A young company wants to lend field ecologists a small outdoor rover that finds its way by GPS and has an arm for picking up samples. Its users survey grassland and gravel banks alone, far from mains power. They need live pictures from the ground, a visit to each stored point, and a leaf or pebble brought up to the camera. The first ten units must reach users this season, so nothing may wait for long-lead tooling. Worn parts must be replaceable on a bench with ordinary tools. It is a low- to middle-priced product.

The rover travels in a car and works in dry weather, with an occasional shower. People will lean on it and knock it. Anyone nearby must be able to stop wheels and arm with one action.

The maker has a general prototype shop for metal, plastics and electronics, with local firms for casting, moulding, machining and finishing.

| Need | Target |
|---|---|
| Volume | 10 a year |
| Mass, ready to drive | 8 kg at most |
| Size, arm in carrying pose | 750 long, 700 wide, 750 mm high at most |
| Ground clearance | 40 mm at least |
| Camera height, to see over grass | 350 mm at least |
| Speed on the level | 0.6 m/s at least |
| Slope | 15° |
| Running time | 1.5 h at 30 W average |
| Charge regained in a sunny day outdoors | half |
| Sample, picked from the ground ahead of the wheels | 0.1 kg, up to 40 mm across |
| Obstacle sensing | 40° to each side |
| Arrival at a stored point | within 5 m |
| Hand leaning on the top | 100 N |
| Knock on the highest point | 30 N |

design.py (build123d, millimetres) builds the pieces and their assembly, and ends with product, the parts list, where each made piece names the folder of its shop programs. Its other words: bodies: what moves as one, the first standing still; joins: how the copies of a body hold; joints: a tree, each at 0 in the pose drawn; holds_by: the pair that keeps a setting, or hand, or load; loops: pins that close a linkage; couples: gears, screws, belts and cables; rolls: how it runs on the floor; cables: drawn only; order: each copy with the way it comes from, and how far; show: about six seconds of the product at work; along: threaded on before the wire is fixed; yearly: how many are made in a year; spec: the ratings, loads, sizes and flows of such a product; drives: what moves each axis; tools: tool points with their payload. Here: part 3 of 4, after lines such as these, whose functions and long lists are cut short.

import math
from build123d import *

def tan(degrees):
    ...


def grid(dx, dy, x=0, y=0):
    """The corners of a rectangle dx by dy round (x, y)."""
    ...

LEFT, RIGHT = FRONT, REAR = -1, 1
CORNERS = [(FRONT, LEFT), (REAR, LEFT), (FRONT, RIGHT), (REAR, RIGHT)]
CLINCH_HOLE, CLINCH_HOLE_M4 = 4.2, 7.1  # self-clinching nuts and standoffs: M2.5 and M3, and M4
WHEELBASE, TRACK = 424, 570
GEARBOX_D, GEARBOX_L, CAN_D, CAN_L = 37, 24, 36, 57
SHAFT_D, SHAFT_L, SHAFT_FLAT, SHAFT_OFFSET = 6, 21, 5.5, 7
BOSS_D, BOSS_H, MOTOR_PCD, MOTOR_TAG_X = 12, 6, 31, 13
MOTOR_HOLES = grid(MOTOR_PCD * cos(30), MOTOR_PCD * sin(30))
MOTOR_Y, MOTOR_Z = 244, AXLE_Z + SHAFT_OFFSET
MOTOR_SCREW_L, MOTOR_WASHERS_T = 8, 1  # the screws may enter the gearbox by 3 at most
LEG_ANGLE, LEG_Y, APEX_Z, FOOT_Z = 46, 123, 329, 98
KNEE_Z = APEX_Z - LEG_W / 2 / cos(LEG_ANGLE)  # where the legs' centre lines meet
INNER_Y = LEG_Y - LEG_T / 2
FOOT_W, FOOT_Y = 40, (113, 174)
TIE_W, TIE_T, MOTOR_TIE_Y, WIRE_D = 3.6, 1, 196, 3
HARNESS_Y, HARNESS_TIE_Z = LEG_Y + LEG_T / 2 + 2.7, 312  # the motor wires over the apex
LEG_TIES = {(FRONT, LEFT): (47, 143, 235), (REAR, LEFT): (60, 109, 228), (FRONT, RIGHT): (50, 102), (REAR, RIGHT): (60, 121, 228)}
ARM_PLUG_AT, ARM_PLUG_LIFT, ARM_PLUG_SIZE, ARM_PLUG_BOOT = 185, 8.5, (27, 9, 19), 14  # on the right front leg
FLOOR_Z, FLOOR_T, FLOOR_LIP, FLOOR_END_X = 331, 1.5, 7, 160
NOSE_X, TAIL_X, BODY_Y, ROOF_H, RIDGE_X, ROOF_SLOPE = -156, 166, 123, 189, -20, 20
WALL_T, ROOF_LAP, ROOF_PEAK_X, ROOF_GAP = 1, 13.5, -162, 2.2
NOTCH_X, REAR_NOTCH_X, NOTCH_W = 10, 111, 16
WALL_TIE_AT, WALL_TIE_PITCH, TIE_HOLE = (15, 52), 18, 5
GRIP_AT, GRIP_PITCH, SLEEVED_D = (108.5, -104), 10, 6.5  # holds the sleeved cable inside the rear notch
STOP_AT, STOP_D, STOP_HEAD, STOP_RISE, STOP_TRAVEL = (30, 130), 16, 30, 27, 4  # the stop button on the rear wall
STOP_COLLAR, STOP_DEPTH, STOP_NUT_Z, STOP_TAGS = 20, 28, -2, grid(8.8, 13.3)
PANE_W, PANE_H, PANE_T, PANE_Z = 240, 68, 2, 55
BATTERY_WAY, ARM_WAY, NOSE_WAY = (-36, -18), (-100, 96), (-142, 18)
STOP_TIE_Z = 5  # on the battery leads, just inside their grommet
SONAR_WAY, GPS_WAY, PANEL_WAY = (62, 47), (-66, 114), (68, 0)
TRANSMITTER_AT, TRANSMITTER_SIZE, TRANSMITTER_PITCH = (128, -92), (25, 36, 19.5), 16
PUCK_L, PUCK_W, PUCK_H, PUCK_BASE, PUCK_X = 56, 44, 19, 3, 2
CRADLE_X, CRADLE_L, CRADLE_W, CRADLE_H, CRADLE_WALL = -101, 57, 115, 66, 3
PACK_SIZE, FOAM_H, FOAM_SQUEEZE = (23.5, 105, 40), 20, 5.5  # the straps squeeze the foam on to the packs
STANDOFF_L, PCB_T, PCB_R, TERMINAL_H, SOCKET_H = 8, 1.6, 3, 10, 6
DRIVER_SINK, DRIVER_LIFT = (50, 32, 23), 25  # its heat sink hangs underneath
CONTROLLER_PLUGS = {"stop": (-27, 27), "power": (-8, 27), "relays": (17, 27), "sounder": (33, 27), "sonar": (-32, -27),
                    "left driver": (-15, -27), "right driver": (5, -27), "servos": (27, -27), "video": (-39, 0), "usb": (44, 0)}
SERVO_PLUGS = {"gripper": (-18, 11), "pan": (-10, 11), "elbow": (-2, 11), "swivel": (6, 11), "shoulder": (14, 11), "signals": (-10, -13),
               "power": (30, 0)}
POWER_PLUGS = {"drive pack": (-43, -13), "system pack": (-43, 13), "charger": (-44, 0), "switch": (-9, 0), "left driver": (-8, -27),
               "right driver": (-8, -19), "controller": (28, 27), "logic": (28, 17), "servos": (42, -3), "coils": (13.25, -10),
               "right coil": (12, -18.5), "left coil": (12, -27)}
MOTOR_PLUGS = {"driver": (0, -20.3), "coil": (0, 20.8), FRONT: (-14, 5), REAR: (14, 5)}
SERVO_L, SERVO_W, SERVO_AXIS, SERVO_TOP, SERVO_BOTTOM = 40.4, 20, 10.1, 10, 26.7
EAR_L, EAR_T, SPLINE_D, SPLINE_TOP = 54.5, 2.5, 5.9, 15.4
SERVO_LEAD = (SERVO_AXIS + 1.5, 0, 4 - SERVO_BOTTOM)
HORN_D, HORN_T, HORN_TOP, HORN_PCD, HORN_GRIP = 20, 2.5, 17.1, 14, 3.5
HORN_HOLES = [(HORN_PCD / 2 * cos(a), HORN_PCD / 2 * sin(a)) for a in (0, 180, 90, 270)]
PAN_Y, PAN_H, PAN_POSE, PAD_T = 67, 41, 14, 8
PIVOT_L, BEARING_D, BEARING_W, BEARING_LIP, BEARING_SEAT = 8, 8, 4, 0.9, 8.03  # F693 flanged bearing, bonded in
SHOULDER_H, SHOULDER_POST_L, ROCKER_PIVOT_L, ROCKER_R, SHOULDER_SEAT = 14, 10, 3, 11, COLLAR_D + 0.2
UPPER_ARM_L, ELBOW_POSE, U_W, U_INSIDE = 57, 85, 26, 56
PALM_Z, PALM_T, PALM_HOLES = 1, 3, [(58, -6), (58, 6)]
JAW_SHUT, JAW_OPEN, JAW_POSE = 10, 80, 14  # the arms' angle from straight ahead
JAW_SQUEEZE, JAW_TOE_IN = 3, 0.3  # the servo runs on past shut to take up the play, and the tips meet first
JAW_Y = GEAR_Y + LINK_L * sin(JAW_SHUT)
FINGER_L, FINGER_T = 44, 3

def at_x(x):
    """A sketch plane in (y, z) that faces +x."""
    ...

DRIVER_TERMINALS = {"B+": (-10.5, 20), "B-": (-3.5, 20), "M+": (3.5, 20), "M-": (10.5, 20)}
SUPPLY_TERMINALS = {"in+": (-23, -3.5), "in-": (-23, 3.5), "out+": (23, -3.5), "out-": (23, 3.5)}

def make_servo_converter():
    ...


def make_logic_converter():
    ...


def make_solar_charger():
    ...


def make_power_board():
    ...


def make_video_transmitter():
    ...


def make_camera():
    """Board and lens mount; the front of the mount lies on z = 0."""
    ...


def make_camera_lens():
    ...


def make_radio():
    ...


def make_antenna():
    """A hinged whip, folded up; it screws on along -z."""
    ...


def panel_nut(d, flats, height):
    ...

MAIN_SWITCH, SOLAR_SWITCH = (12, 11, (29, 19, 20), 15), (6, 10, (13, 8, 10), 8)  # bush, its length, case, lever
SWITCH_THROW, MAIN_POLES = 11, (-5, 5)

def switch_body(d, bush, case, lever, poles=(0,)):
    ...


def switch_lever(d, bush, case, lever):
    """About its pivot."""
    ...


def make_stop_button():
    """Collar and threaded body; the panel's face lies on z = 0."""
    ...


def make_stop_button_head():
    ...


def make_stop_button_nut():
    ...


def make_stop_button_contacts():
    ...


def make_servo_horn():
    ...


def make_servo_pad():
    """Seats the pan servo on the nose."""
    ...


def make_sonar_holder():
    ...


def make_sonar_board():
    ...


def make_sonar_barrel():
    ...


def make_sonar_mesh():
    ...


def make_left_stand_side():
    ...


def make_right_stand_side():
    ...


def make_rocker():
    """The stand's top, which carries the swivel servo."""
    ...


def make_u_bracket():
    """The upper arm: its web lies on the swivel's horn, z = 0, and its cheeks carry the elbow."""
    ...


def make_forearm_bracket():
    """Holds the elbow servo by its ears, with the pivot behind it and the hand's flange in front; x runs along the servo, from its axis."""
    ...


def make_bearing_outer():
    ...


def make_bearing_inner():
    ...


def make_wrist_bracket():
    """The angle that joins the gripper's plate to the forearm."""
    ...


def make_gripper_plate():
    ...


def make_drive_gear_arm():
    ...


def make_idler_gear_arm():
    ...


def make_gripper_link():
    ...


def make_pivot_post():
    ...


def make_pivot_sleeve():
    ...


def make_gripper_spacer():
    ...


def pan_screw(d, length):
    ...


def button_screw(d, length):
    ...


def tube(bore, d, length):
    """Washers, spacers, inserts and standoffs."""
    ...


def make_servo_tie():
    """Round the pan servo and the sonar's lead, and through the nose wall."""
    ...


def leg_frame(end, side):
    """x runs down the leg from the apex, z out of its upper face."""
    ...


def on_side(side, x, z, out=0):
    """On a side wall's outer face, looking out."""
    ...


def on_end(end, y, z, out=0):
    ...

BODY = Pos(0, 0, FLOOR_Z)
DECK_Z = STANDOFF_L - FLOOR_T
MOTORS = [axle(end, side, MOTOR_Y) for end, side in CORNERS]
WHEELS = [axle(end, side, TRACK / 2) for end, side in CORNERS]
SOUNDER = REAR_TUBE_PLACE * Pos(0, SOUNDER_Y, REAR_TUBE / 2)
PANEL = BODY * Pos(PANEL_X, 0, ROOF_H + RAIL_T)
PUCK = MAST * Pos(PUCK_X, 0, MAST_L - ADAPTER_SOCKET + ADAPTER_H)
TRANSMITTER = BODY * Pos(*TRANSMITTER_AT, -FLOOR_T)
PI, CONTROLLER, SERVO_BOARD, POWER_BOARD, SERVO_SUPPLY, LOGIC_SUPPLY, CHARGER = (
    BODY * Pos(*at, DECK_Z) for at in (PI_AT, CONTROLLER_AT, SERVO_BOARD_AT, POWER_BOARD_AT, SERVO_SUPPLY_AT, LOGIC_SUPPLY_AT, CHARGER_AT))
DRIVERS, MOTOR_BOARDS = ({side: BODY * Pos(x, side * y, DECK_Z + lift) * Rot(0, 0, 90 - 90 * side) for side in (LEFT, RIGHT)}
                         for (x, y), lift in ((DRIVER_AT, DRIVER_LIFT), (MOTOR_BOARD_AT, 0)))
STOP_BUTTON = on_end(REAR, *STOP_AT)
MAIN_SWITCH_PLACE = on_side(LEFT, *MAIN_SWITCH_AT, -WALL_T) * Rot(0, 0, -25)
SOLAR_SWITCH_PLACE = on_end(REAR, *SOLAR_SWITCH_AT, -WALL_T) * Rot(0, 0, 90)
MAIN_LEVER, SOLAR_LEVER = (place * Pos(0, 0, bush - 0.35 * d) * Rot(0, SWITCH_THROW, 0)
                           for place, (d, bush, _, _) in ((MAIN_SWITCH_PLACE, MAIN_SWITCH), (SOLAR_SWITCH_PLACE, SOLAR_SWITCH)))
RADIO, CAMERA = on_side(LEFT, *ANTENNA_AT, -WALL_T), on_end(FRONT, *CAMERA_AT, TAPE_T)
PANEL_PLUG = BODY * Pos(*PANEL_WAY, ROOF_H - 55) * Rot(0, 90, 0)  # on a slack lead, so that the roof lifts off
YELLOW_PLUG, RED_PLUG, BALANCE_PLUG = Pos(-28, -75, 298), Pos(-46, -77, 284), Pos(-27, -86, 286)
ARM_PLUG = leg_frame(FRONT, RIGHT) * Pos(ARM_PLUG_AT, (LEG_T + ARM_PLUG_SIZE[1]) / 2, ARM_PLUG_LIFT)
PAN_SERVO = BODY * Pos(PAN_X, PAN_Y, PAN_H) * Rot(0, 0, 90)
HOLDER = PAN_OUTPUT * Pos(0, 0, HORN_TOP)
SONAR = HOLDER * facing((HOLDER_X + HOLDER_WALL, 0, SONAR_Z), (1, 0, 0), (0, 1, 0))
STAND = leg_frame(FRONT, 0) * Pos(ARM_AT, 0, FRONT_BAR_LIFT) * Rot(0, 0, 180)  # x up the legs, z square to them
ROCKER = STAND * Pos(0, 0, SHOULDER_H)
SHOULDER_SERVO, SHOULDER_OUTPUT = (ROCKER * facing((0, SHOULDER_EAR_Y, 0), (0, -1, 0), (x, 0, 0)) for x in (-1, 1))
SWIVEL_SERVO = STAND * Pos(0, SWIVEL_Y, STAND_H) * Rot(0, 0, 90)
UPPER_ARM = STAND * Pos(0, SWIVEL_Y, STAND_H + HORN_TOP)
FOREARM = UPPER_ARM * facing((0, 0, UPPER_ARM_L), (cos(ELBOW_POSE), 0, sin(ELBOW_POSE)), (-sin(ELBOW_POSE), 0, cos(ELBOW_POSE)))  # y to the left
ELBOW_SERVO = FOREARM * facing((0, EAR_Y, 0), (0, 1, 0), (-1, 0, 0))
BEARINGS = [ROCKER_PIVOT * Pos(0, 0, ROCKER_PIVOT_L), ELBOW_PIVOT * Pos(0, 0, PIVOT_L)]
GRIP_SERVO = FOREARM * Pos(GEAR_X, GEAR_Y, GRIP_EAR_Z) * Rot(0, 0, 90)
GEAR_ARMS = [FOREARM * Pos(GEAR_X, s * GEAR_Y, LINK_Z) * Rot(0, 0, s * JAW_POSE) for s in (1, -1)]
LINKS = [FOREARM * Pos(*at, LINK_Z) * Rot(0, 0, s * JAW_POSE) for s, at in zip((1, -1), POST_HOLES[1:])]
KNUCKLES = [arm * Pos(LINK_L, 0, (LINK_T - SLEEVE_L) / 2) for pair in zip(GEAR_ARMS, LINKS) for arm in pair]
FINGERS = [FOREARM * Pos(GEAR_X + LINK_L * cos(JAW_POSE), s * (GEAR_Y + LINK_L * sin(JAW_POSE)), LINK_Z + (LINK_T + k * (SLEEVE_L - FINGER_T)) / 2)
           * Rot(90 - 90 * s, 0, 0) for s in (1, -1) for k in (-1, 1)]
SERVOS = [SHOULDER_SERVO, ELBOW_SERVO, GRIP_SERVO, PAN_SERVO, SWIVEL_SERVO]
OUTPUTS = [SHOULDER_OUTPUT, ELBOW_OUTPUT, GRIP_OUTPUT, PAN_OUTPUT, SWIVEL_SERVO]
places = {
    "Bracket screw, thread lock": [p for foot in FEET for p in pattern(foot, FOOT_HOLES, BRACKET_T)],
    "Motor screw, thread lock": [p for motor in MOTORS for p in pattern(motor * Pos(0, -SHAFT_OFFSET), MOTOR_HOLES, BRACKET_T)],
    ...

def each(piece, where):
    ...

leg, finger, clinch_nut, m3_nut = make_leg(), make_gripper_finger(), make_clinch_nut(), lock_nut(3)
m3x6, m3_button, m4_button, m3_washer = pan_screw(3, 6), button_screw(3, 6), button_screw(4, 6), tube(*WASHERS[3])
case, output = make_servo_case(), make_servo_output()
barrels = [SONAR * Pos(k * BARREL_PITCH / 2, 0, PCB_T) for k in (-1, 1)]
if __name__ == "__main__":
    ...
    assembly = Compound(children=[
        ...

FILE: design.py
        POWER_BOARD * make_power_board(),  # Power board-1
        SERVO_SUPPLY * make_servo_converter(),  # Servo converter-1
        LOGIC_SUPPLY * make_logic_converter(),  # Logic converter-1
        CHARGER * make_solar_charger(),  # Solar charger-1
        TRANSMITTER * make_video_transmitter(),  # Video transmitter-1
        *each(m3x6, "Transmitter screw, nylon patch"),  # Transmitter screw, nylon patch
        CAMERA * make_camera(),  # Camera-1
        CAMERA * Pos(0, 0, PANE_T) * make_camera_lens(),  # Camera lens-1
        RADIO * make_radio(),  # Telemetry radio-1
        RADIO * Pos(0, 0, WALL_T) * panel_nut(6.35, 8, 2),  # Antenna nut-1
        RADIO * Pos(0, 0, WALL_T + 2) * make_antenna(),  # Antenna-1
        MAIN_SWITCH_PLACE * switch_body(*MAIN_SWITCH, MAIN_POLES),  # Main switch-1
        MAIN_LEVER * switch_lever(*MAIN_SWITCH),  # Main switch lever-1
        MAIN_SWITCH_PLACE * Pos(0, 0, WALL_T) * tube(12.2, 18, 0.8),  # Main switch washer-1
        MAIN_SWITCH_PLACE * Pos(0, 0, WALL_T + 0.8) * panel_nut(12, 14, 2.5),  # Main switch nut-1
        SOLAR_SWITCH_PLACE * switch_body(*SOLAR_SWITCH),  # Solar switch-1
        SOLAR_LEVER * switch_lever(*SOLAR_SWITCH),  # Solar switch lever-1
        SOLAR_SWITCH_PLACE * Pos(0, 0, WALL_T) * panel_nut(6, 8, 2),  # Solar switch nut-1
        STOP_BUTTON * make_stop_button(),  # Stop button-1
        STOP_BUTTON * make_stop_button_head(),  # Stop button head-1
        STOP_BUTTON * Pos(0, 0, -WALL_T - STOP_NUT_Z) * make_stop_button_nut(),  # Stop button nut-1
        STOP_BUTTON * make_stop_button_contacts(),  # Stop button contacts-1

        SHOULDER_SERVO * case,  # Shoulder servo-1
        SHOULDER_OUTPUT * output,  # Shoulder servo output-1
        SWIVEL_SERVO * case,  # Swivel servo-1
        SWIVEL_SERVO * output,  # Swivel servo output-1
        *each(case, SERVOS[1:4]),  # Servo
        *each(output, OUTPUTS[1:4]),  # Servo output
        *each(make_servo_horn(), OUTPUTS),  # Servo horn
        *each(m3x6, "Spline screw, nylon patch"),  # Spline screw, nylon patch
        *each(pan_screw(3, 5), "Horn screw, thread lock"),  # Horn screw, thread lock
        BODY * at_x(NOSE_X).location * Pos(PAN_Y + SERVO_AXIS - SERVO_L / 2, PAN_H - SERVO_BOTTOM / 2) * make_servo_pad(),  # Servo pad-1
        *each(make_servo_tie(), "Servo tie"),  # Servo tie
        HOLDER * make_sonar_holder(),  # Sonar holder-1
        *each(pan_screw(3, 8), "Holder screw, nylon patch"),  # Holder screw, nylon patch
        SONAR * make_sonar_board(),  # Sonar board-1
        *each(make_sonar_barrel(), barrels),  # Sonar barrel
        *each(make_sonar_mesh(), barrels),  # Sonar mesh
        *each(pan_screw(2.2, 6.5), "Sonar screw"),  # Sonar screw

        STAND * make_left_stand_side(),  # Left stand side-1
        STAND * make_right_stand_side(),  # Right stand side-1
        *each(m3_button, "Stand screw, thread lock"),  # Stand screw, thread lock
        *each(tube(4, CLINCH_HOLE_M4, SHOULDER_POST_L), "Shoulder standoff"),  # Shoulder standoff
        *each(button_screw(4, 8), "Shoulder screw, thread lock"),  # Shoulder screw, thread lock
        ROCKER * make_rocker(),  # Rocker-1
        *each(button_screw(3, 5), "Rocker screw, thread lock"),  # Rocker screw, thread lock
        *each(tube(3, CLINCH_HOLE, ROCKER_PIVOT_L), "Rocker standoff"),  # Rocker standoff
        *each(m3_washer, "Ear washer"),  # Ear washer
        *each(pan_screw(3, 10), "Swivel screw"),  # Swivel screw
        *each(m3_nut, "Swivel nut"),  # Swivel nut

        UPPER_ARM * make_u_bracket(),  # U bracket-1
        *each(tube(3, CLINCH_HOLE, PIVOT_L), "Pivot standoff"),  # Pivot standoff
        *each(make_bearing_outer(), BEARINGS),  # Pivot bearing outer ring
        *each(make_bearing_inner(), BEARINGS),  # Pivot bearing inner ring
        *each(pan_screw(3, 8), "Pivot screw, thread lock"),  # Pivot screw, thread lock
        FOREARM * make_forearm_bracket(),  # Forearm bracket-1
        *each(m4_button, "Ear screw, thread lock"),  # Ear screw, thread lock
        FOREARM * make_wrist_bracket(),  # Wrist bracket-1
        *each(m3x6, "Wrist screw, thread lock"),  # Wrist screw, thread lock

        FOREARM * Pos(0, 0, PALM_Z) * make_gripper_plate(),  # Gripper plate-1
        *each(pan_screw(3, 12), "Palm screw"),  # Palm screw
        *each(m3_washer, "Palm washer"),  # Palm washer
        *each(m3_nut, "Palm nut"),  # Palm nut
        *each(make_gripper_spacer(), "Gripper spacer"),  # Gripper spacer
        *each(button_screw(3, 20), "Gripper servo screw"),  # Gripper servo screw
        *each(m3_nut, "Gripper servo nut"),  # Gripper servo nut
        GEAR_ARMS[0] * make_drive_gear_arm(),  # Drive gear arm-1
        GEAR_ARMS[1] * make_idler_gear_arm(),  # Idler gear arm-1
        *each(pan_screw(3, 10), "Gear screw, nylon patch"),  # Gear screw, nylon patch
        *each(make_gripper_link(), LINKS),  # Gripper link
        *each(make_pivot_post(), "Pivot post"),  # Pivot post
        *each(m3_button, "Post screw, nylon patch"),  # Post screw, nylon patch
        *each(m3_washer, "Post washer"),  # Post washer
        *each(pan_screw(3, 5), "Link screw, nylon patch"),  # Link screw, nylon patch
        *each(finger, FINGERS),  # Gripper finger
        *each(make_pivot_sleeve(), KNUCKLES),  # Pivot sleeve
        *each(m3_washer, "Finger washer"),  # Finger washer
        *each(pan_screw(3, 20), "Finger screw"),  # Finger screw
        *each(m3_nut, "Finger nut"),  # Finger nut
    ])


# ---------------------------------------------------------------- wiring

def point(frame, x=0, y=0, z=0):
    return (frame * Pos(x, y, z)).position


def way(frame, x=0, y=0, z=1):
    return tuple(point(frame, x, y, z) - frame.position)


def on(body, frame, *points):
    """Corners of a cable that stay with one body."""
    return [(body, point(frame, *p)) for p in points]


def fixed(*points):
    return [("chassis", Vector(p)) for p in points]


def cable(d, colour, corners, radius=None):
    """A cable along a line of corners, each rounded."""
    spots = [p for _, p in corners]
    legs = [b - a for a, b in zip(spots, spots[1:])]
    room = [leg.length / (1 if k in (0, len(legs) - 1) else 2) for k, leg in enumerate(legs)]
    through = [(corners[0][0], spots[0], legs[0])]
    for k in range(1, len(legs)):
        before, after = legs[k - 1].normalized(), legs[k].normalized()
        trim = min((radius or 4 * d) * tan(before.get_angle(after) / 2) + 1, room[k - 1], room[k])
        through += [(corners[k][0], spots[k] - before * trim, before), (corners[k][0], spots[k] + after * trim, after)]
    through.append((corners[-1][0], spots[-1], legs[-1]))
    through = [a for a, b in zip(through, through[1:]) if (b[1] - a[1]).length > 1] + through[-1:]
    return {"d": d, "finish": f"{colour} plastic", "through": [[body, tuple(p), tuple(v.normalized())] for body, p, v in through]}


def rise(module, at, level, top=PCB_T + TERMINAL_H - 1):
    """From a terminal straight up to a level over the floor."""
    p = point(module, *at, top)
    return fixed(p, (p.X, p.Y, FLOOR_Z + level))


def drop(module, at, level, top=PCB_T + TERMINAL_H - 1):
    return rise(module, at, level, top)[::-1]


def to_socket(board, at, level, dx=0, dy=0):
    return drop(board, (at[0] + dx, at[1] + dy), level, PCB_T + SOCKET_H)


def to_controller(name, level, dx=0, dy=0):
    return to_socket(CONTROLLER, CONTROLLER_PLUGS[name], level, dx, dy)


def to_servo_board(name, level, dy=0):
    return to_socket(SERVO_BOARD, SERVO_PLUGS[name], level, 0, dy)


def to_power_board(name, level, dx=0, dy=0):
    return to_socket(POWER_BOARD, POWER_PLUGS[name], level, dx, dy)


def to_motor_board(side, name, level, dx=0):
    return to_socket(MOTOR_BOARDS[side], MOTOR_PLUGS[name], level, dx)


def through_floor(at, dx, dy, *levels):
    return on("chassis", BODY * Pos(at[0] + dx, at[1] + dy), *[(0, 0, z) for z in levels])


def tag(place, switch, k, pole=0):
    """A switch's terminal, and a point behind it."""
    d, _, case, _ = switch
    return on("chassis", place, *[(k * case[0] / 3, pole, -case[2] - d / 2 - back) for back in (0, 16)])


def motor_wire(end, side, k):
    """From a motor board through the wall's tie and notch, round the leg and down its inner face to a solder tag.

    Both motors of a side lie alike, so plus goes to the rearward tag of each."""
    x, inside, outside = end * (k + 0.5) * (WIRE_D + 0.1), side * (BODY_Y - WALL_T - 1.8), side * HARNESS_Y
    leg, inner, lift = leg_frame(end, 0), end * side * (INNER_Y - 1.8), k * (WIRE_D + 0.1)
    rearward = end * (2 * k - 1)
    knee_x, tag_x = (end * WHEELBASE / 2 + rearward * apart for apart in (WIRE_D, MOTOR_TAG_X))
    tag_y, level = MOTOR_Y - GEARBOX_L - CAN_L - 5, 78 + 4 * end + 2 * rearward
    return cable(WIRE_D, "white", [
        *to_motor_board(side, end * side, level, -2 * rearward)[::-1],
        *on("chassis", BODY, (WALL_TIE_AT[0] + x, inside, level), (WALL_TIE_AT[0] + x, inside, 45), (NOTCH_X + x, inside - side * 18, 38),
            (NOTCH_X + x, inside - side * 18, 20.5), (NOTCH_X + x, outside + side * 2, 20.5), (x, outside, -14)),
        *fixed((x, outside, KNEE_Z - 24 + lift)),
        *on("chassis", leg, (28, end * outside, lift - 18), (36, inner, lift - 17), (43, inner, lift - 6.7), (278, inner, lift - 6.7),
            (289, end * side * (FOOT_Y[0] - 3), lift - 6.7)),
        *fixed((knee_x, side * (FOOT_Y[0] - 3), FOOT_Z - 9), (tag_x, side * (tag_y - 12), MOTOR_Z + 2), (tag_x, side * tag_y, MOTOR_Z))], 9)


def servo_lead(corners, radius, name=None, level=0):
    """Signal, 6 V and ground side by side; with a name, they go on to that socket of the servo board."""
    return [cable(1.2, colour, [*[(body, p + Vector(0.5, 1, 0.5) * k) for body, p in corners],
                                *(to_servo_board(name, level + 0.5 * k, 2.5 * k) if name else [])], radius)
            for k, colour in ((-1, "#f09018"), (0, "#d2301c"), (1, "#5a3018"))]


def arm_lead(k, name, start):
    """From a servo to the arm's plug, and from the plug's boot through the floor."""
    end, z, level, (dx, dy) = ARM_PLUG_SIZE[0] / 2, 4 * k - 6, 44 + 2.4 * k, grid(2.6, 3.6)[k]
    boot = end + ARM_PLUG_BOOT
    return [*servo_lead([*start, *on("chassis", ARM_PLUG, (end + 16, 14, z), (end + 16, 0, z), (end, 0, z))], 18),
            *servo_lead([*on("chassis", ARM_PLUG, (-boot, 0, z / 2), (-boot - 12, 0, z / 2)), *through_floor(ARM_WAY, dx, dy, -60, level)], 18,
                        name, level)]


def battery_lead(colour, plug_place, k, dx, out, inside):
    """From a pack to its plug, and from the plug through the floor."""
    near, far = on("chassis", plug_place, (-9, 0, 3 * k), (-20, 0, 3 * k)), on("chassis", plug_place, (9, 0, 3 * k), (22, 2, 3 * k), (22, 30, 3 * k))
    return [cable(WIRE_D, colour, [*fixed(*out), *near[::-1]], 14),
            cable(WIRE_D, colour, [*far, *through_floor(BATTERY_WAY, dx, 1.7 * k, -28 + 3 * k, STOP_TIE_Z, inside[0][1].Z - FLOOR_Z), *inside])]


def transmitter_wire(colour, k, dx, z, inside):
    x, y = REAR_NOTCH_X + dx, -BODY_Y
    return cable(1.6, colour, [*on("chassis", TRANSMITTER, (-TRANSMITTER_SIZE[0] / 2, -12, -8 - 3 * k), (-34 - 3 * k, -14, -8 - 3 * k)),
                               *on("chassis", BODY, (98 - 2 * k, y - 9, -18 - 3 * k), (126 - 3 * k, y - 11, -14 - 2 * k), (x, y - 10, z),
                                   (x, y + 14, z), (x, y + 14, inside[0][1].Z - FLOOR_Z)),
                               *inside], 9)


PACK_Y, PACK_Z = -PACK_SIZE[1] / 2, FLOOR_Z - FLOOR_T - CRADLE_H + CRADLE_WALL
LEAD_OUT = (SERVO_LEAD, (SERVO_LEAD[0] + 9, *SERVO_LEAD[1:]))
POLES = (("+", "red", -1), ("-", "black", 1))

# Rails. Red and black wires of 3, 2.4, 2 and 1.6 across are 2.5, 1.25, 0.75 and 0.33 mm2, and the white motor wires are 1.25 mm2 in
#   silicone: JST VH contacts take 1.25 mm2 at most, the computer's header contacts 0.75, and JST XH 0.33. The USB plugs are angled.
#   The two 3S packs share only their minus. Each has its own fuse on the power board and its own pole of the main switch.
#   The panel charges them through its plug, the solar switch, the charger, a 2 A fuse and a diode each, 0.8 A, also while the main switch is off.
#   Drive pack, 11.1 V, 20 A fuse: power board > one 43 A H-bridge a side > motor board > two gearmotors (5.5 A at stall), on white wires.
#     Each motor has a 2 A self-resetting fuse, and each bridge reports its current to the controller.
#   System pack, 11.1 V, 15 A fuse: power board > three branches:
#     7.5 A fuse > relay > servo converter, 6 V 12 A > servo board > shoulder, swivel (2.5 A each), elbow, gripper and pan (2 A each).
#       Each servo has a self-resetting fuse; the gripper's current is measured, so that the controller stops closing at 0.7 A.
#     5 A fuse > logic converter, 5 V 5 A > computer > camera (ribbon), GPS and compass (3.3 V header), telemetry radio and controller (USB),
#       video out (yellow wire).
#     2 A fuse > controller board > sounder, video transmitter, relay coils, and 5 V for the sonar and the drivers' logic.
#   Stop: the three relay coils lie in series with the stop button and with a watchdog that needs a pulse every 0.2 s. When they drop, the servos
#     lose their supply, and the motors are taken off their bridges and shorted, which brakes them. The controller then waits for a new start.
# Plugs on the boards' sockets are keyed, and crimped on once a lead is through its grommet; they are left undrawn
cables = [
    *[motor_wire(end, side, k) for end, side in CORNERS for k in (0, 1)],
    *battery_lead("red", RED_PLUG, 1, -1.7, [(-116, PACK_Y, PACK_Z + 36), (-128, -72, PACK_Z + 38), (-120, -82, PACK_Z + 24),
                                             (-86, -80, PACK_Z + 18)], to_power_board("drive pack", 44, dy=3.6)),
    *battery_lead("black", RED_PLUG, -1, -1.7, [(-108, PACK_Y, PACK_Z + 26), (-108, -70, PACK_Z + 22), (-88, -75, PACK_Z + 13)],
                  to_power_board("drive pack", 40, dy=-3.6)),
    *battery_lead("red", YELLOW_PLUG, 1, 1.7, [(-96, PACK_Y, PACK_Z + 16), (-96, -66, PACK_Z + 18), (-76, -68, PACK_Z + 41)],
                  to_power_board("system pack", 48, dy=-3.6)),
    *battery_lead("black", YELLOW_PLUG, -1, 1.7, [(-86, PACK_Y, PACK_Z + 15), (-86, -66, PACK_Z + 16), (-68, -72, PACK_Z + 36)],
                  to_power_board("system pack", 52, dy=3.6)),
    cable(2, "orange", [*fixed((-100, PACK_Y, PACK_Z + 34), (-98, -87, PACK_Z + 32)), *on("chassis", BALANCE_PLUG, (-30, 0, 2), (-7.5, 0, 0))], 12),
    *[cable(WIRE_D, "red", [*to_power_board("switch", 66 + 4 * k + pole, 2.85 * k, math.copysign(2.85, pole))[::-1],
                            *tag(MAIN_SWITCH_PLACE, MAIN_SWITCH, k, pole)[::-1]]) for pole in MAIN_POLES for k in (-1, 1)],
    *[cable(WIRE_D, colour, [*to_power_board(name, 58 - 2 * k, -2.5 * k)[::-1], *drop(DRIVERS[side], DRIVER_TERMINALS["B" + pole], 58 - 2 * k)])
      for side, name in ((LEFT, "left driver"), (RIGHT, "right driver")) for pole, colour, k in POLES],
    *[cable(WIRE_D, colour, [*rise(DRIVERS[side], DRIVER_TERMINALS["M" + pole], 66 - 2 * k), *to_motor_board(side, "driver", 66 - 2 * k, -2.5 * k)])
      for side in (LEFT, RIGHT) for pole, colour, k in POLES],
    *[cable(2.4, "grey", [*to_power_board(name, 38)[::-1], *to_motor_board(side, "coil", 38)])
      for side, name in ((LEFT, "left coil"), (RIGHT, "right coil"))],
    *[cable(2.4, colour, [*to_power_board("servos", 42 - 2 * k, dy=2 * k)[::-1], *drop(SERVO_SUPPLY, SUPPLY_TERMINALS["in" + pole], 42 - 2 * k)])
      for pole, colour, k in POLES],
    *[cable(2, colour, [*to_power_board("logic", 32 - 2 * k, 2 * k)[::-1], *drop(LOGIC_SUPPLY, SUPPLY_TERMINALS["in" + pole], 32 - 2 * k)])
      for pole, colour, k in POLES],
    *[cable(1.6, colour, [*to_power_board("controller", 64, 1.25 * k)[::-1], *to_controller("power", 64, 1.25 * k)]) for pole, colour, k in POLES],
    *[cable(2.4, colour, [*rise(SERVO_SUPPLY, SUPPLY_TERMINALS["out" + pole], 92),
                          *on("chassis", SERVO_BOARD * Pos(*SERVO_PLUGS["power"]), (15, 2.5 * k, 92 - DECK_Z), (15, 2.5 * k, 6), (4, 2.5 * k, 6))], 8)
      for pole, colour, k in POLES],
    *[cable(2, colour, [*rise(LOGIC_SUPPLY, SUPPLY_TERMINALS["out" + pole], 88), *drop(PI, (-31 + 1.25 * k, 24.5), 88, PCB_T + 8.5)])
      for pole, colour, k in POLES],
    *[cable(1.6, colour, [*rise(CHARGER, SUPPLY_TERMINALS["out" + pole], 50), *to_power_board("charger", 50, -1.25 * k)])
      for pole, colour, k in POLES],
    *[cable(2, colour, [*on("chassis", PANEL * Pos(1.1 * k, 0), (0, 37.5, 14), (0, 0, 14), (0, 0, -24)),
                        *on("chassis", PANEL_PLUG, (-22, 0, -2.5 * k), (-10, 0, -2.5 * k))]) for pole, colour, k in POLES],
    *[cable(2, colour, [*on("chassis", PANEL_PLUG, (10, 0, -2.5 * k), (35, 0, -2.5 * k), (35, 70, -40 - 2.5 * k), (20, 70, 40 - 2.5 * k)), *rest])
      for (pole, colour, k), rest in zip(POLES, (tag(SOLAR_SWITCH_PLACE, SOLAR_SWITCH, 1)[::-1], drop(CHARGER, SUPPLY_TERMINALS["in-"], 110)))],
    cable(2, "red", [*tag(SOLAR_SWITCH_PLACE, SOLAR_SWITCH, -1), *drop(CHARGER, SUPPLY_TERMINALS["in+"], 110)]),
    *[cable(1.6, "yellow", [*on("chassis", STOP_BUTTON, (*at, -STOP_DEPTH - 6), (*at, -STOP_DEPTH - 26)), *to_controller("stop", 100, 1.25 * k)])
      for at, k in zip(STOP_TAGS[2:], (-1, 1))],
    *[cable(3, "grey", [*rise(DRIVERS[side], (0, -20), level, PCB_T + 7), *to_controller(name, level)])
      for side, name, level in ((LEFT, "left driver", 60), (RIGHT, "right driver", 56))],
    cable(2.6, "grey", [*to_power_board("coils", 72)[::-1], *to_controller("relays", 72)]),
    cable(3, "grey", [*to_servo_board("signals", 34)[::-1], *to_controller("servos", 34)]),
    cable(3.4, "blue", [*on("chassis", PI, (44.5, -1, 13), (62, -1, 13), (62, -1, 60)),
                        *on("chassis", CONTROLLER * Pos(*CONTROLLER_PLUGS["usb"]), (16, 0, 60), (16, 0, 7), (0, 0, 7))]),
    cable(3.4, "black",
          [*on("chassis", PI, (44.5, -19, 13), (62, -19, 13), (62, -19, 54)), *on("chassis", RADIO, (0, 26, -72), (0, 0, -72), (0, 0, -48))]),
    cable(1, "white", [*on("chassis", CAMERA, (0, -11, -14 - PCB_T), (0, -11, -40)), *drop(PI, (4, -16.5), 66, PCB_T + 5.5)], 12),
    cable(4, "black", [*on("chassis", PUCK, (PUCK_L / 2 - 1, 0, 7), (42, 0, 2), (42, 0, -35), (16, 0, -81), (7, 2, -141)),  # with a drip loop
                       *on("chassis", on_side(RIGHT, *GPS_WAY), (0, 10, 42), (0, -32, 42), (0, -32, 15), (0, 0, 15), (0, 0, -10), (0, 0, -36)),
                       *drop(PI, (-22, 24.5), 96, PCB_T + 8.5)], 60),
    cable(SLEEVED_D, "black", [*to_controller("sounder", 104)[::-1],
                               *on("chassis", BODY * Pos(GRIP_AT[0], -BODY_Y), (0, 46, 104), (0, 46, 3.5), (0, 8, 3.5), (0, -21, 10),
                                   (-30, -17, -10), (-52, 6, -25), (-82, 16, -46)),
                               *on("chassis", SOUNDER, (-170, -5, -6), (-44, -5, -3), (-15, 0, 8))], 20),
    transmitter_wire("red", 0, 4, 4, to_controller("video", 110, dy=-1.25)),
    transmitter_wire("orange", 1, 4, 8, to_controller("video", 114, dy=1.25)),
    transmitter_wire("yellow", 2, 2.5, 12, drop(PI, (11, -25), 98, PCB_T)),
    # The sonar's two thin leads leave it over the pan axis, where the holder never sweeps; one goes on in the sleeve under the ties
    cable(2.6, "black", [*on("sonar", SONAR, (-3, -5, -5), (-3, -5, -14)),
                         *on("chassis", PAN_SERVO, (-14, -13.4, 29), (-36, -13.4, 27), (-34, -11.6, 6)),
                         *on("chassis", on_end(FRONT, *SONAR_WAY), (-1, 0, 6.4), (-1, 0, -5), (-1, 0, -22)),
                         *to_controller("sonar", SONAR_WAY[1], -2.5)], 9),
    cable(2.6, "black", [*on("sonar", SONAR, (3, -5, -5), (3, -5, -14)),
                         *on("chassis", PAN_SERVO, (10, -12.5, 24), (22, -6, 11), (20, 12.6, 11), (7.5, 12.6, 11), (7.5, 12.6, 2))], 9),
    cable(5, "#55524e", [*on("chassis", PAN_SERVO, (7.5, 12.6, 2), (7.5, 12.6, -35), (-24, -12, -49)),
                         *through_floor(NOSE_WAY, -1, -1.5, -17, 36), *to_controller("sonar", 36, 2.5)], 15),
    *servo_lead([*on("chassis", PAN_SERVO, *LEAD_OUT, (15, 2, -34), (-18, -14, -49)), *through_floor(NOSE_WAY, 1.5, 2.8, -14, 30)], 6, "pan", 30),
    *arm_lead(0, "swivel", [*on("rocker", SWIVEL_SERVO, SERVO_LEAD, (16, 0, SERVO_LEAD[2]), (16, 22, SERVO_LEAD[2])),
                            *on("rocker", ROCKER, (-35, 18, 19)),
                            *on("chassis", STAND, (-53, 18, 12), (-80, 16, -11), (-47, 14, -22), (-20, 40, -12), (16, 84, -12))]),
    *arm_lead(1, "gripper", [*on("forearm", GRIP_SERVO, SERVO_LEAD, (17, 0, SERVO_LEAD[2]), (17, 25, -14)),
                             *on("upper arm", UPPER_ARM, (-47, -36, 17), (-65, -64, -18), (-91, -72, -13), (-87, -48, -6), (-56, -15, -10)),
                             *on("rocker", ROCKER, (-33, 8, 28), (-22, 8, 0), (6, 8, 0)),
                             *on("chassis", STAND, (30, 18, 3), (47, 30, 5), (47, 76, 5))]),
    *arm_lead(2, "shoulder", [*on("chassis", SHOULDER_SERVO, *LEAD_OUT), *on("chassis", STAND, (-20, 88, SHOULDER_H))]),
    *arm_lead(3, "elbow", [*on("forearm", ELBOW_SERVO, SERVO_LEAD, (20, 0, SERVO_LEAD[2])),
                           *on("upper arm", UPPER_ARM, (48, 11, 37), (47, 9, 5), (20, 9, 8), (-8, 9, 13), (-23, 17, 5)),
                           *on("rocker", ROCKER, (-28, 42, 38)), *on("chassis", STAND, (-6, 56, 40), (10, 66, 34))]),
]


# ---------------------------------------------------------------- product

def named(piece, *numbers):
    """Copies of a piece by their numbers; without numbers, all that have a place."""
    return [f"{piece}-{n}" for n in numbers or range(1, len(places[piece]) + 1)]


def four(n):
    """The numbers of the nth set of four."""
    return range(4 * n - 3, 4 * n + 1)


def put(copies, direction=None, travel=30):
    return {"put": [copies] if isinstance(copies, str) else copies, **({"from": direction, "travel": travel} if direction else {})}


def fit(piece, *numbers, sign=1, travel=22):
    """Steps that bring small parts in along their own axes."""
    ways = {}
    for n in numbers or range(1, len(places[piece]) + 1):
        ways.setdefault(tuple(round(v, 6) + 0.0 for v in way(places[piece][n - 1], z=sign)), []).append(f"{piece}-{n}")
    return [put(copies, direction, travel) for direction, copies in ways.items()]


def group(name, direction, travel, *steps):
    return [{"group": name, "steps": list(steps)}, put("@" + name, direction, travel)]


def tied(copies):
    return {**put(copies), "in_place": "tied"}


def made(folder, material, finish):
    return {"folder": folder, "material": material, "finish": finish}


def bought(name, material, finish, grams, **more):
    return {"bought": name, "material": material, "finish": finish, "grams": grams, **more}


def standard(name, finish="stainless steel"):
    return {"bought": name, "finish": finish}


def thread(d, pitch, z0, z1, at=(0, 0), male=False):
    return {"male": male, "d": d, "pitch": pitch, "from": [*at, z0], "to": [*at, z1]}


def hinge(name, parent, child, frame, axis, limits=None, **more):
    return {"name": name, "type": "hinge", "on": parent, "moves": child, "at": tuple(frame.position), "axis": axis,
            **({"range": limits} if limits else {}), **more}


def wheel_steps(n):
    out = way(MOTORS[n - 1])
    return [*group(f"drive {n}", out, 90, put(f"Motor bracket-{n}"), put([f"Gearmotor-{n}", f"Gearmotor shaft-{n}"], way(MOTORS[n - 1], z=-1)),
                   *fit("Motor screw, thread lock", *four(n)), put(f"Wheel hub-{n}", out), *fit("Hub set screw, thread lock", 2 * n - 1, 2 * n)),
            *fit("Bracket screw, thread lock", *four(n)),
            put(named("Rim", n) + named("Tyre", n) + named("Tyre foam", n), out, 60), put(f"Wheel washer-{n}", out, 40),
            *fit("Wheel screw, nylon patch", n, travel=45)]


def horn_steps(n):
    return [put(f"Servo horn-{n}", way(OUTPUTS[n - 1])), *fit("Spline screw, nylon patch", n)]


def bearing_steps(n):
    return [put([f"Pivot bearing outer ring-{n}", f"Pivot bearing inner ring-{n}"], way(BEARINGS[n - 1])), *fit("Pivot screw, thread lock", n)]


def finger_steps(n):
    knuckles = (2 * n - 1, 2 * n)
    return [put(named("Pivot sleeve", *knuckles), HAND_UP), put(f"Gripper finger-{2 * n}", HAND_UP), put(f"Gripper finger-{2 * n - 1}", HAND_DOWN),
            *fit("Finger washer", *four(n)), *fit("Finger screw", *knuckles), *fit("Finger nut", *knuckles)]


ABOVE, BELOW, AHEAD, BEHIND, TO_LEFT, TO_RIGHT = (0, 0, 1), (0, 0, -1), (-1, 0, 0), (1, 0, 0), (0, -1, 0), (0, 1, 0)
HAND_UP, HAND_DOWN, HAND_OUT = way(FOREARM), way(FOREARM, z=-1), way(FOREARM, 1, 0, 0)
WHEEL_NAMES = ["left front wheel", "left rear wheel", "right front wheel", "right rear wheel"]
LEGS = named("Left leg", 1, 2) + named("Right leg", 1, 2)
STEEL, SHEET = "stainless steel 304", "aluminium 5052-H32"
GREEN, BLACK_ANODISED = "#a3b23f paint", "black anodised"
GEARMOTOR = "gear motor 37 mm, brushed with suppression capacitors, 12 V, 100:1, 100 rpm, 1 N m, 5.5 A stall"
WHEEL = "model truck wheel 130 x 60, 12 mm hexagon"
SERVO = "hobby servo standard 55 g, splash-proof, metal gears, potentiometer, 6 V, 1 N m"
STRONG_SERVO = "hobby servo standard 60 g, splash-proof, digital, steel gears, output in two ball bearings, potentiometer, 6 V, 2 N m"
SOLAR_PANEL = "framed solar panel 18 V 10 W, 446 x 200 x 25"
SONAR_UNIT = "ultrasonic ranging sensor HC-SR04, 5 V"
SOUNDER_UNIT = "piezo sounder with red LED, 12 V 0.5 W"
MAIN_TOGGLE, SOLAR_TOGGLE = "toggle switch M12, on-off, DPST, 25 A 12 V DC", "toggle switch M6, on-off, SPST, 3 A"
STOP_UNIT = "emergency stop button 16 mm, 30 mm head, twist release, 1 NC"
PIVOT_BEARING = "flanged ball bearing F693ZZ, 3 x 8 x 4"
TIE = bought("cable tie 3.6 x 200, nylon, 180 N", "pa66", "white plastic", 0.5, flexible=True)
SPLINE_THREAD = [thread(3, 0.5, SPLINE_TOP, SPLINE_TOP - 4.8)]

product = {
    "name": "GPS-navigated exploration rover with sampling arm",
    "yearly": 10,
    "pieces": {
        "Saddle": made("saddle", STEEL, "stainless steel"),
        "Left leg": made("left_leg", STEEL, "#0f448f paint"),
        "Right leg": made("right_leg", STEEL, "stainless steel"),
        "Front cross bar": made("front_cross_bar", STEEL, "stainless steel"),
        "Rear cross tube": made("rear_cross_tube", STEEL, "stainless steel"),
        "Foot plate": made("foot_plate", STEEL, "stainless steel"),
        "Motor bracket": made("motor_bracket", SHEET, "aluminium"),
        "Wheel hub": made("wheel_hub", "brass C360", "brass"),
        "Floor": made("floor", SHEET, "#33291f paint"),
        "Left wall": made("left_wall", SHEET, GREEN),
        "Right wall": made("right_wall", SHEET, GREEN),
        "Nose wall": made("nose_wall", SHEET, GREEN),
        "Rear wall": made("rear_wall", SHEET, GREEN),
        "Roof": made("roof", SHEET, GREEN),
        "Nose tape": made("nose_tape", "foam", "grey foam"),
        "Nose panel": made("nose_panel", "acrylic", "#a4c6dc plastic"),
        "Arrow reflector": made("arrow_reflector", "PET", "#f0dc00 plastic"),
        "Notch liner": made("notch_liner", "ASA", "black plastic"),
        "Panel rail": made("panel_rail", SHEET, BLACK_ANODISED),
        "Mast": made("mast", "aluminium 7075-T6", BLACK_ANODISED),
        "Mast foot": made("mast_foot", "ASA", "black plastic"),
        "GPS adapter": made("gps_adapter", "ASA", "#c8161d plastic"),
        "Battery cradle": made("battery_cradle", "PA12", "black plastic"),
        "Battery foam": made("battery_foam", "foam", "black foam"),
        "Battery pad": made("battery_pad", "foam", "black foam"),
        "Controller board": made("controller_board", "FR4", "green plastic"),
        "Servo board": made("servo_board", "FR4", "green plastic"),
        "Power board": made("power_board", "FR4", "green plastic"),
        "Motor board": made("motor_board", "FR4", "green plastic"),
        "Servo pad": made("servo_pad", "rubber EPDM", "black rubber"),
        "Sonar holder": made("sonar_holder", "ASA", "black plastic"),
        "Left stand side": made("left_stand_side", SHEET, BLACK_ANODISED),
        "Right stand side": made("right_stand_side", SHEET, BLACK_ANODISED),
        "Rocker": made("rocker", SHEET, BLACK_ANODISED),
        "U bracket": made("u_bracket", SHEET, BLACK_ANODISED),
        "Forearm bracket": made("forearm_bracket", SHEET, BLACK_ANODISED),
        "Wrist bracket": made("wrist_bracket", SHEET, "aluminium"),
        "Gripper plate": made("gripper_plate", "acetal (POM)", "white plastic"),
        "Drive gear arm": made("drive_gear_arm", "acetal (POM)", "white plastic"),
        "Idler gear arm": made("idler_gear_arm", "acetal (POM)", "white plastic"),
        "Gripper link": made("gripper_link", "acetal (POM)", "white plastic"),
        "Gripper finger": made("gripper_finger", "acetal (POM)", "white plastic"),
        "Pivot post": made("pivot_post", STEEL, "stainless steel"),
        "Pivot sleeve": made("pivot_sleeve", STEEL, "stainless steel"),
        "Gripper spacer": made("gripper_spacer", "acetal (POM)", "white plastic"),

        "Gearmotor": bought(GEARMOTOR, "steel", "zinc steel", 230, threads=[thread(3, 0.5, 0, -4, (x, y - SHAFT_OFFSET)) for x, y in MOTOR_HOLES]),
        "Gearmotor shaft": bought(GEARMOTOR, "steel", "steel", 7),
        "Rim": bought(WHEEL, "pa6", "#0c3fb0 plastic", 38),
        "Tyre": bought(WHEEL, "rubber", "black rubber", 110),
        "Tyre foam": bought(WHEEL, "foam", "grey foam", 9),
        "Solar panel frame": bought(SOLAR_PANEL, "aluminium", "#e6e6ea paint", 250),
        "Solar panel laminate": bought(SOLAR_PANEL, "glass", "#14224a plastic", 620),
        "Solar panel seal": bought(SOLAR_PANEL, "silicone", "white rubber", 20),
        "Solar panel junction box": bought(SOLAR_PANEL, "abs", "black plastic", 30),
        "GPS puck": bought("active GPS receiver with compass, M8N, 5 V 0.3 W", "asa", "black plastic", 32),
        "Battery pack": bought("lithium polymer battery pack 3S, 11.1 V 2.6 Ah, with 30 A protection board, balancer and thermistor",
                               "lithium polymer cells", "#1268c8 plastic", 215),
        "Battery strap": bought("hook-and-loop strap 20 x 300", "nylon webbing", "#6f8484 fabric", 4, flexible=True),
        "XT60 plug": bought("XT60 plug and socket, 60 A", "pa66", "#e8b90c plastic", 7),
        "XT30 plug": bought("XT30 plug and socket, 15 A", "pa66", "#e8b90c plastic", 2),
        "T plug": bought("T plug and socket, 50 A", "pa66", "#b01e14 plastic", 5),
        "Arm plug": bought("latching wire-to-wire plug and socket, 12 poles, 3 mm pitch, 5 A, with boot", "pa66", "white plastic", 6),
        "Balance plug": bought("JST XH balance plug, 4 poles", "pa66", "white plastic", 1),
        "Computer": bought("single-board computer Raspberry Pi 4 with heat sink, 5 V 6 W", "fr4", "#1d7a3c plastic", 50),
        "Motor driver": bought("H-bridge motor driver module BTS7960 (IBT-2), 6 to 27 V, 43 A, with current sense", "fr4", "#1d4f9c plastic", 66),
        "Servo converter": bought("step-down converter module, 12 V to 6 V, 12 A", "fr4", "#a8261e plastic", 55),
        "Logic converter": bought("step-down converter module, 12 V to 5 V, 5 A", "fr4", "#1d4f9c plastic", 20),
        "Solar charger": bought("solar charge controller module for 3S lithium, 18 V to 12.6 V, 2 A", "fr4", "#a8261e plastic", 16),
        "Video transmitter": bought("video transmitter 5.8 GHz with built-in antenna, 12 V 2 W", "abs", "black plastic", 20,
                                    threads=[thread(3, 0.5, 0, -6, (0, k * TRANSMITTER_PITCH / 2)) for k in (-1, 1)]),
        "Camera": bought("camera module 32 x 32 with M12 lens mount, 3.3 V 0.5 W", "fr4", "black plastic", 8, threads=[thread(12, 0.5, 0, -8)]),
        "Camera lens": bought("camera lens M12 with lock ring", "aluminium", BLACK_ANODISED, 5,
                              threads=[thread(12, 0.5, 0, -PANE_T - 6, male=True)]),
        "Telemetry radio": bought("telemetry radio 433 MHz with SMA socket, USB 5 V 0.5 W", "abs", "black plastic", 16,
                                  threads=[thread(6.35, 0.7, 0, 10, male=True)]),
        "Antenna nut": bought("SMA panel nut 1/4-36", "brass", "brass", 0.5, threads=[thread(6.35, 0.7, 0, 2)]),
        "Antenna": bought("hinged whip antenna 433 MHz, SMA", "tpe", "black plastic", 10, threads=[thread(6.35, 0.7, 0, 7.5)]),
        "Sounder": bought(SOUNDER_UNIT, "abs", "black plastic", 14),
        "Sounder lamp": bought(SOUNDER_UNIT, "pc", "#b01624 plastic", 1),
        "Main switch": bought(MAIN_TOGGLE, "brass", "nickel plated", 20, threads=[thread(12, 1, 0, MAIN_SWITCH[1], male=True)]),
        "Main switch lever": bought(MAIN_TOGGLE, "brass", "chrome", 5),
        "Main switch washer": bought("switch washer 12.2 x 18", "stainless steel", "stainless steel", 1),
        "Main switch nut": bought("panel nut M12 x 1", "brass", "nickel plated", 1.5, threads=[thread(12, 1, 0, 2.5)]),
        "Solar switch": bought(SOLAR_TOGGLE, "brass", "nickel plated", 4, threads=[thread(6, 0.75, 0, SOLAR_SWITCH[1], male=True)]),
        "Solar switch lever": bought(SOLAR_TOGGLE, "brass", "chrome", 0.7),
        "Solar switch nut": bought("panel nut M6 x 0.75", "brass", "nickel plated", 0.5, threads=[thread(6, 0.75, 0, 2)]),
        "Stop button": bought(STOP_UNIT, "pa6", "yellow plastic", 5, threads=[thread(STOP_D, 1, -9.5, -0.5, male=True)]),
        "Stop button head": bought(STOP_UNIT, "pa6", "red plastic", 6),
        "Stop button nut": bought(STOP_UNIT, "pa6", "grey plastic", 1.5, threads=[thread(STOP_D, 1, STOP_NUT_Z - 3.9, STOP_NUT_Z)]),
        "Stop button contacts": bought(STOP_UNIT, "pa6", "grey plastic", 5),
        **dict.fromkeys(["Shoulder servo", "Swivel servo"], bought(STRONG_SERVO, "pa6, glass-filled", "black plastic", 59)),
        **dict.fromkeys(["Shoulder servo output", "Swivel servo output"], bought(STRONG_SERVO, "steel", "steel", 1, threads=SPLINE_THREAD)),
        "Servo": bought(SERVO, "pa6, glass-filled", "black plastic", 54),
        "Servo output": bought(SERVO, "brass", "brass", 1, threads=SPLINE_THREAD),
        "Servo horn": bought("servo disc horn 25T, 20 mm, 4 x M3", "aluminium", BLACK_ANODISED, 2,
                             threads=[thread(3, 0.5, HORN_TOP, HORN_TOP - HORN_T, at) for at in HORN_HOLES]),
        "Sonar board": bought(SONAR_UNIT, "fr4", "#12708c plastic", 4.5),
        "Sonar barrel": bought(SONAR_UNIT, "aluminium", "aluminium", 2),
        "Sonar mesh": bought(SONAR_UNIT, "pa6", "black plastic", 0.1),
        "Pivot bearing outer ring": bought(PIVOT_BEARING, "steel", "steel", 0.5),
        "Pivot bearing inner ring": bought(PIVOT_BEARING, "steel", "steel", 0.4),
        # Grommets are folded to pass their holes
        "Floor grommet": bought("rubber grommet for a 14 mm hole, 14 x 10, 1.5 mm panel", "rubber", "black rubber", 1, flexible=True),
        "Wall grommet": bought("rubber grommet for an 8 mm hole, 8 x 5, 1 mm panel", "rubber", "black rubber", 0.5, flexible=True),
        "Driver pillar": bought("male-female hexagon standoff M3 x 25 + 6, 5.5 across flats, aluminium", "aluminium", "aluminium", 1.8,
                                threads=[thread(3, 0.5, -0.75, -6, male=True), thread(3, 0.5, DRIVER_LIFT, DRIVER_LIFT - 6)]),
        **dict.fromkeys(["Leg tie", "Plug tie", "Motor tie", "Wall tie", "Cord grip tie", "Harness tie", "Lead stop tie", "Battery stop tie",
                         "Servo tie"], TIE),

        **dict.fromkeys(["Ear screw, thread lock", "Rail screw, thread lock"], standard("ISO7380 M4x6")),
        **dict.fromkeys(["Stand screw, thread lock", "Post screw, nylon patch"], standard("ISO7380 M3x6")),
        **dict.fromkeys(["Floor screw, thread lock", "Wall screw, thread lock", "Roof screw, thread lock"],
                        standard("ISO7380 M3x6", "blackened steel")),
        **dict.fromkeys(["Wrist screw, thread lock", "Cradle screw, nylon patch", "Board screw, nylon patch", "Transmitter screw, nylon patch",
                         "Spline screw, nylon patch"], standard("ISO7045 M3x6")),
        **dict.fromkeys(["Horn screw, thread lock", "Link screw, nylon patch"], standard("ISO7045 M3x5")),

        "Pivot screw, thread lock": standard("ISO7045 M3x8", "blackened steel"),
        "Holder screw, nylon patch": standard("ISO7045 M3x8"),
        **dict.fromkeys(["Swivel screw", "Gear screw, nylon patch", "Mast screw, nylon patch", "Mast foot screw"], standard("ISO7045 M3x10")),
        "Palm screw": standard("ISO7045 M3x12"),
        "Sounder screw": standard("ISO7045 M3x18"),
        "Finger screw": standard("ISO7045 M3x20"),
        **dict.fromkeys(["Sounder nut", "Mast foot nut", "Swivel nut", "Palm nut", "Gripper servo nut", "Finger nut"], standard("ISO10511 M3")),
        **dict.fromkeys(["Foot clinch nut", "Corner clinch nut", "Roof clinch nut"], standard("CLINCH M3")),
        "Hub set screw, thread lock": standard("ISO4026 M3x4"),
        **dict.fromkeys(["Bracket screw, thread lock", "Saddle screw, thread lock", "Shoulder screw, thread lock"], standard("ISO7380 M4x8")),
        "Motor screw, thread lock": bought("pan head sems screw M3, 8 long, with captive wave and plain washers, DIN 6900-2", "stainless steel",
                                           "stainless steel", 0.9, threads=[thread(3, 0.5, 0, MOTOR_WASHERS_T - MOTOR_SCREW_L, male=True)]),
        "Wheel screw, nylon patch": standard("ISO7380 M4x12"),
        **dict.fromkeys(["Wheel washer", "Saddle washer"], standard("ISO7089 M4")),
        "Gripper servo screw": standard("ISO7380 M3x20"),
        "Panel screw": standard("ISO10642 M4x12"),
        "Panel nut": standard("ISO10511 M4"),
        "Cradle insert": standard("INSERT M3x4", "brass"),
        "Computer standoff": standard("STANDOFF M2.5x8"),
        **dict.fromkeys(["Board standoff", "Pivot standoff"], standard("STANDOFF M3x8")),
        "Computer screw, nylon patch": standard("ISO7045 M2.5x6"),
        "Sonar screw": standard("TAPPING 2.2x6.5"),
        "Rocker screw, thread lock": standard("ISO7380 M3x5"),
        "Rocker standoff": standard("STANDOFF M3x3"),
        "Shoulder standoff": standard("STANDOFF M4x10"),
        **dict.fromkeys(["Ear washer", "Palm washer", "Post washer", "Finger washer"], standard("ISO7089 M3")),
    },
    "bodies": {
        "chassis": ["Saddle-1"],
        **{name: [*[f"{piece}-{n}" for piece in ("Gearmotor shaft", "Wheel hub", "Rim", "Tyre", "Tyre foam", "Wheel washer")],
                  f"Wheel screw, nylon patch-{n}", *named("Hub set screw, thread lock", 2 * n - 1, 2 * n)]
           for n, name in enumerate(WHEEL_NAMES, 1)},
        "sonar": ["Servo output-3", "Servo horn-4", "Spline screw, nylon patch-4", *named("Holder screw, nylon patch"), "Sonar holder-1",
                  "Sonar board-1", *named("Sonar barrel", 1, 2), *named("Sonar mesh", 1, 2), *named("Sonar screw")],
        "rocker": ["Rocker-1", "Shoulder servo output-1", "Servo horn-1", "Spline screw, nylon patch-1", *named("Rocker screw, thread lock"),
                   "Rocker standoff-1", "Pivot bearing inner ring-1", "Pivot screw, thread lock-1", "Swivel servo-1", *named("Ear washer", *four(1)),
                   *named("Swivel screw"), *named("Swivel nut")],
        "upper arm": ["U bracket-1", "Swivel servo output-1", "Servo output-1", *named("Servo horn", 2, 5), *named("Spline screw, nylon patch", 2, 5),
                      *named("Horn screw, thread lock"), "Pivot bearing outer ring-2"],
        "forearm": ["Forearm bracket-1", "Servo-1", "Pivot standoff-1", "Pivot bearing inner ring-2", "Pivot screw, thread lock-2", "Wrist bracket-1",
                    "Gripper plate-1", "Servo-2", *named("Ear washer", *four(2)),
                    *[copy for piece in ("Ear screw, thread lock", "Wrist screw, thread lock", "Palm screw", "Palm washer", "Palm nut",
                                         "Gripper spacer", "Gripper servo screw", "Gripper servo nut", "Pivot post", "Post screw, nylon patch",
                                         "Post washer", "Link screw, nylon patch") for copy in named(piece)]],
        "drive gear": ["Servo output-2", "Servo horn-3", "Spline screw, nylon patch-3", "Drive gear arm-1", *named("Gear screw, nylon patch")],
        "idler gear": ["Idler gear arm-1"],
        "left link": ["Gripper link-1"],
        "right link": ["Gripper link-2"],
        **{name: [*[copy for piece in ("Gripper finger", "Pivot sleeve", "Finger screw", "Finger nut") for copy in named(piece, 2 * n - 1, 2 * n)],
                  *named("Finger washer", *four(n))] for n, name in enumerate(("left finger", "right finger"), 1)},
        "main lever": ["Main switch lever-1"],
        "solar lever": ["Solar switch lever-1"],
        "stop head": ["Stop button head-1"],
    },
    "joins": [
        *[[leg, "Saddle-1", "weld"] for leg in LEGS],  # TIG
        *[[leg, f"Foot plate-{n}", "weld"] for n, leg in enumerate(LEGS, 1)],
        *[[leg, member, "weld"] for leg, member in zip(LEGS, 2 * ["Front cross bar-1", "Rear cross tube-1"])],
        [*LEGS[:2], "weld"], [*LEGS[2:], "weld"],
        *[[copy, "Floor-1", "press"] for copy in named("Computer standoff") + named("Board standoff")],
        *[[copy, f"{wall} wall-1", "press"]
          for copy, wall in zip(named("Foot clinch nut"), 2 * ["Nose"] + 2 * ["Rear"] + 3 * ["Left"] + 3 * ["Right"])],
        *[[copy, f"{wall} wall-1", "press"] for copy, wall in zip(named("Corner clinch nut"), 4 * ["Nose"] + 4 * ["Rear"])],
        *[[copy, f"{wall} wall-1", "press"] for copy, wall in zip(named("Roof clinch nut"), ["Left", "Right", "Rear", "Rear"])],
        *[[copy, "Battery cradle-1", "press"] for copy in named("Cradle insert")],  # melted in with a hot tip
        *[[copy, "Battery cradle-1", "glue"] for copy in named("Battery pad")],  # self-adhesive
        ["Rocker standoff-1", "Rocker-1", "press"], ["Pivot standoff-1", "Forearm bracket-1", "press"],
        *[[copy, "Right stand side-1", "press"] for copy in named("Shoulder standoff")],
        ["Pivot bearing outer ring-1", "Left stand side-1", "glue"], ["Pivot bearing outer ring-2", "U bracket-1", "glue"],  # retaining compound
        ["Nose tape-1", "Nose wall-1", "glue"], ["Nose panel-1", "Nose tape-1", "glue"], ["Servo pad-1", "Nose wall-1", "glue"],  # self-adhesive
        ["Arrow reflector-1", "Left wall-1", "glue"],  # self-adhesive
        *[[copy, sheet, "snap"]
          for copy, sheet in zip(named("Floor grommet") + named("Wall grommet"), 3 * ["Floor-1"] + ["Nose wall-1", "Right wall-1", "Roof-1"])],
        *[[copy, f"{wall} wall-1", "glue"] for copy, wall in zip(named("Notch liner"), ["Left", "Left", "Right"])],
        ["GPS adapter-1", "Mast-1", "glue"], ["GPS puck-1", "GPS adapter-1", "glue"],
        # Cable ties lock by their own pawl
        *[[tie, leg, "tie"] for tie, leg in zip(named("Leg tie"), [leg for leg, ties in zip(LEGS, LEG_TIES.values()) for _ in ties])],
        *[["Plug tie-1", held, "tie"] for held in ("Right leg-1", "Arm plug-1")],
        *[[f"Motor tie-{n}", f"Gearmotor-{n}", "tie"] for n in (1, 2, 3, 4)],
        *[[tie, held, "tie"] for tie in named("Servo tie") for held in ("Servo-3", "Nose wall-1")],
        *[[strap, "Battery cradle-1", "tie"] for strap in named("Battery strap", 1, 2)],  # closed by hook and loop
    ],
    "joints": [
        *[hinge(name, "chassis", name, wheel, TO_LEFT) for name, wheel in zip(WHEEL_NAMES, WHEELS)],
        hinge("sonar pan", "chassis", "sonar", PAN_SERVO, ABOVE, [-45 - PAN_POSE, 45 - PAN_POSE]),
        # The controller must keep the hand off the body, the battery cradle and the ground.
        hinge("shoulder", "chassis", "rocker", ROCKER, TO_LEFT, [-60, 75]),  # from the battery cradle to the cross bar
        hinge("swivel", "rocker", "upper arm", UPPER_ARM, way(STAND), [-90, 90]),
        hinge("elbow", "upper arm", "forearm", FOREARM, TO_LEFT, [-60 - ELBOW_POSE, 120 - ELBOW_POSE]),
        # The jaws meet before the range ends; the rest of it winds up the play, so that they grip a leaf.
        hinge("grip", "forearm", "drive gear", GEAR_ARMS[0], HAND_UP, [JAW_SHUT - JAW_SQUEEZE - JAW_POSE, JAW_OPEN - JAW_POSE]),
        hinge("idler gear", "forearm", "idler gear", GEAR_ARMS[1], HAND_UP),
        hinge("left link", "forearm", "left link", LINKS[0], HAND_UP),
        hinge("right link", "forearm", "right link", LINKS[1], HAND_UP),
        hinge("left finger", "drive gear", "left finger", KNUCKLES[0], HAND_UP),
        hinge("right finger", "idler gear", "right finger", KNUCKLES[2], HAND_UP),
        *[hinge(f"{name.lower()} switch", "chassis", f"{name.lower()} lever", lever, way(lever, 0, -1, 0), [0, 2 * SWITCH_THROW],
                holds_by=[f"{name} switch-1", f"{name} switch lever-1"])
          for name, lever in (("Main", MAIN_LEVER), ("Solar", SOLAR_LEVER))],
        {"name": "stop button", "type": "slide", "on": "chassis", "moves": "stop head", "at": tuple(point(STOP_BUTTON, z=STOP_RISE)), "axis": AHEAD,
         "range": [0, STOP_TRAVEL], "holds_by": ["Stop button-1", "Stop button head-1"]},
    ],
    "loops": [{"between": [f"{side} link", f"{side} finger"], "at": tuple(knuckle.position), "axis": HAND_UP}
              for side, knuckle in zip(("left", "right"), KNUCKLES[1::2])],
    "couples": [{"follows": "idler gear", "drive": "grip", "ratio": -1, "between": ["Idler gear arm-1", "Drive gear arm-1"]}],
    "drives": [
        *[{"joint": name, "by": [f"Gearmotor-{n}", f"Gearmotor shaft-{n}"], "rated": 1, "peak": 2.5, "speed": 600}
          for n, name in enumerate(WHEEL_NAMES, 1)],
        *[{"joint": name.lower(), "by": [f"{name} servo-1", f"{name} servo output-1"], "rated": 0.65, "peak": 2, "speed": 350}
          for name in ("Shoulder", "Swivel")],
        *[{"joint": name, "by": [f"Servo-{n}", f"Servo output-{n}"], "rated": 0.33, "peak": 1, "speed": 350}
          for n, name in enumerate(("elbow", "grip", "sonar pan"), 1)],
    ],
    "tools": [{"on": "Gripper finger-1", "at": tuple(point(FINGERS[0], FINGER_L - 8, 1 - JAW_Y)), "payload_kg": 0.1}],
    "rolls": {"along": AHEAD, "wheels": [[name, f"Tyre-{n}"] for n, name in enumerate(WHEEL_NAMES, 1)]},
    "cables": cables,
    "order": [
        put("Saddle-1"), put(LEGS[2], TO_RIGHT), put(LEGS[3], TO_RIGHT), put(["Front cross bar-1", "Rear cross tube-1"], TO_LEFT),
        put(LEGS[0], TO_LEFT), put(LEGS[1], TO_LEFT), put(named("Foot plate", *four(1)), BELOW),
        *[step for n in (1, 2, 3, 4) for step in wheel_steps(n)],
        put(["Sounder-1", "Sounder lamp-1"], way(SOUNDER)), *fit("Sounder screw"), *fit("Sounder nut"),
        *group("floor", ABOVE, 40, put("Floor-1"), *fit("Computer standoff", sign=-1), *fit("Board standoff", sign=-1), *fit("Floor grommet")),
        *fit("Saddle washer"), *fit("Saddle screw, thread lock"), *fit("Driver pillar"),
        *group("cradle", BELOW, 20, put("Battery cradle-1"), *fit("Cradle insert"), *fit("Battery pad", travel=10)),
        *fit("Cradle screw, nylon patch"),
        put("Video transmitter-1", BELOW), *fit("Transmitter screw, nylon patch"),
        put([*[f"{piece}-1" for piece in ("Computer", "Controller board", "Servo board", "Power board", "Servo converter", "Logic converter",
                                          "Solar charger")], *named("Motor driver", 1, 2), *named("Motor board", 1, 2)], ABOVE, 60),
        *fit("Computer screw, nylon patch"), *fit("Board screw, nylon patch"),
        *group("nose", ABOVE, 60, put("Nose wall-1"), *fit("Foot clinch nut", 1, 2), *fit("Corner clinch nut", *four(1)), *fit("Wall grommet", 1),
               put(["Nose tape-1", "Servo pad-1"], AHEAD), put("Nose panel-1", AHEAD), put("Camera-1", BEHIND), put("Camera lens-1", AHEAD),
               *group("sonar", AHEAD, 40, put(["Servo-3", "Servo output-3"]), *horn_steps(4), put("Sonar holder-1", ABOVE),
                      *fit("Holder screw, nylon patch"), put(["Sonar board-1", *named("Sonar barrel", 1, 2), *named("Sonar mesh", 1, 2)], way(SONAR)),
                      *fit("Sonar screw")),
               tied(named("Servo tie"))),
        *group("rear", ABOVE, 60, put("Rear wall-1"), *fit("Foot clinch nut", 3, 4), *fit("Corner clinch nut", *four(2)),
               *fit("Roof clinch nut", 3, 4),
               put(["Solar switch-1", "Solar switch lever-1"], AHEAD), put("Solar switch nut-1", BEHIND),
               put(["Stop button-1", "Stop button head-1"], BEHIND), put("Stop button nut-1", AHEAD), put("Stop button contacts-1", AHEAD)),
        *fit("Floor screw, thread lock", 1, 2, 3, 4),
        *group("left side", TO_LEFT, 60, put("Left wall-1"), *fit("Foot clinch nut", 5, 6, 7), *fit("Roof clinch nut", 1),
               *fit("Notch liner", 1, 2, sign=-1),
               put(["Main switch-1", "Main switch lever-1"], TO_RIGHT, 40), put("Telemetry radio-1", TO_RIGHT),
               put(["Main switch washer-1", "Antenna nut-1", "Arrow reflector-1"], TO_LEFT, 40),
               put(["Main switch nut-1", "Antenna-1"], TO_LEFT, 40)),
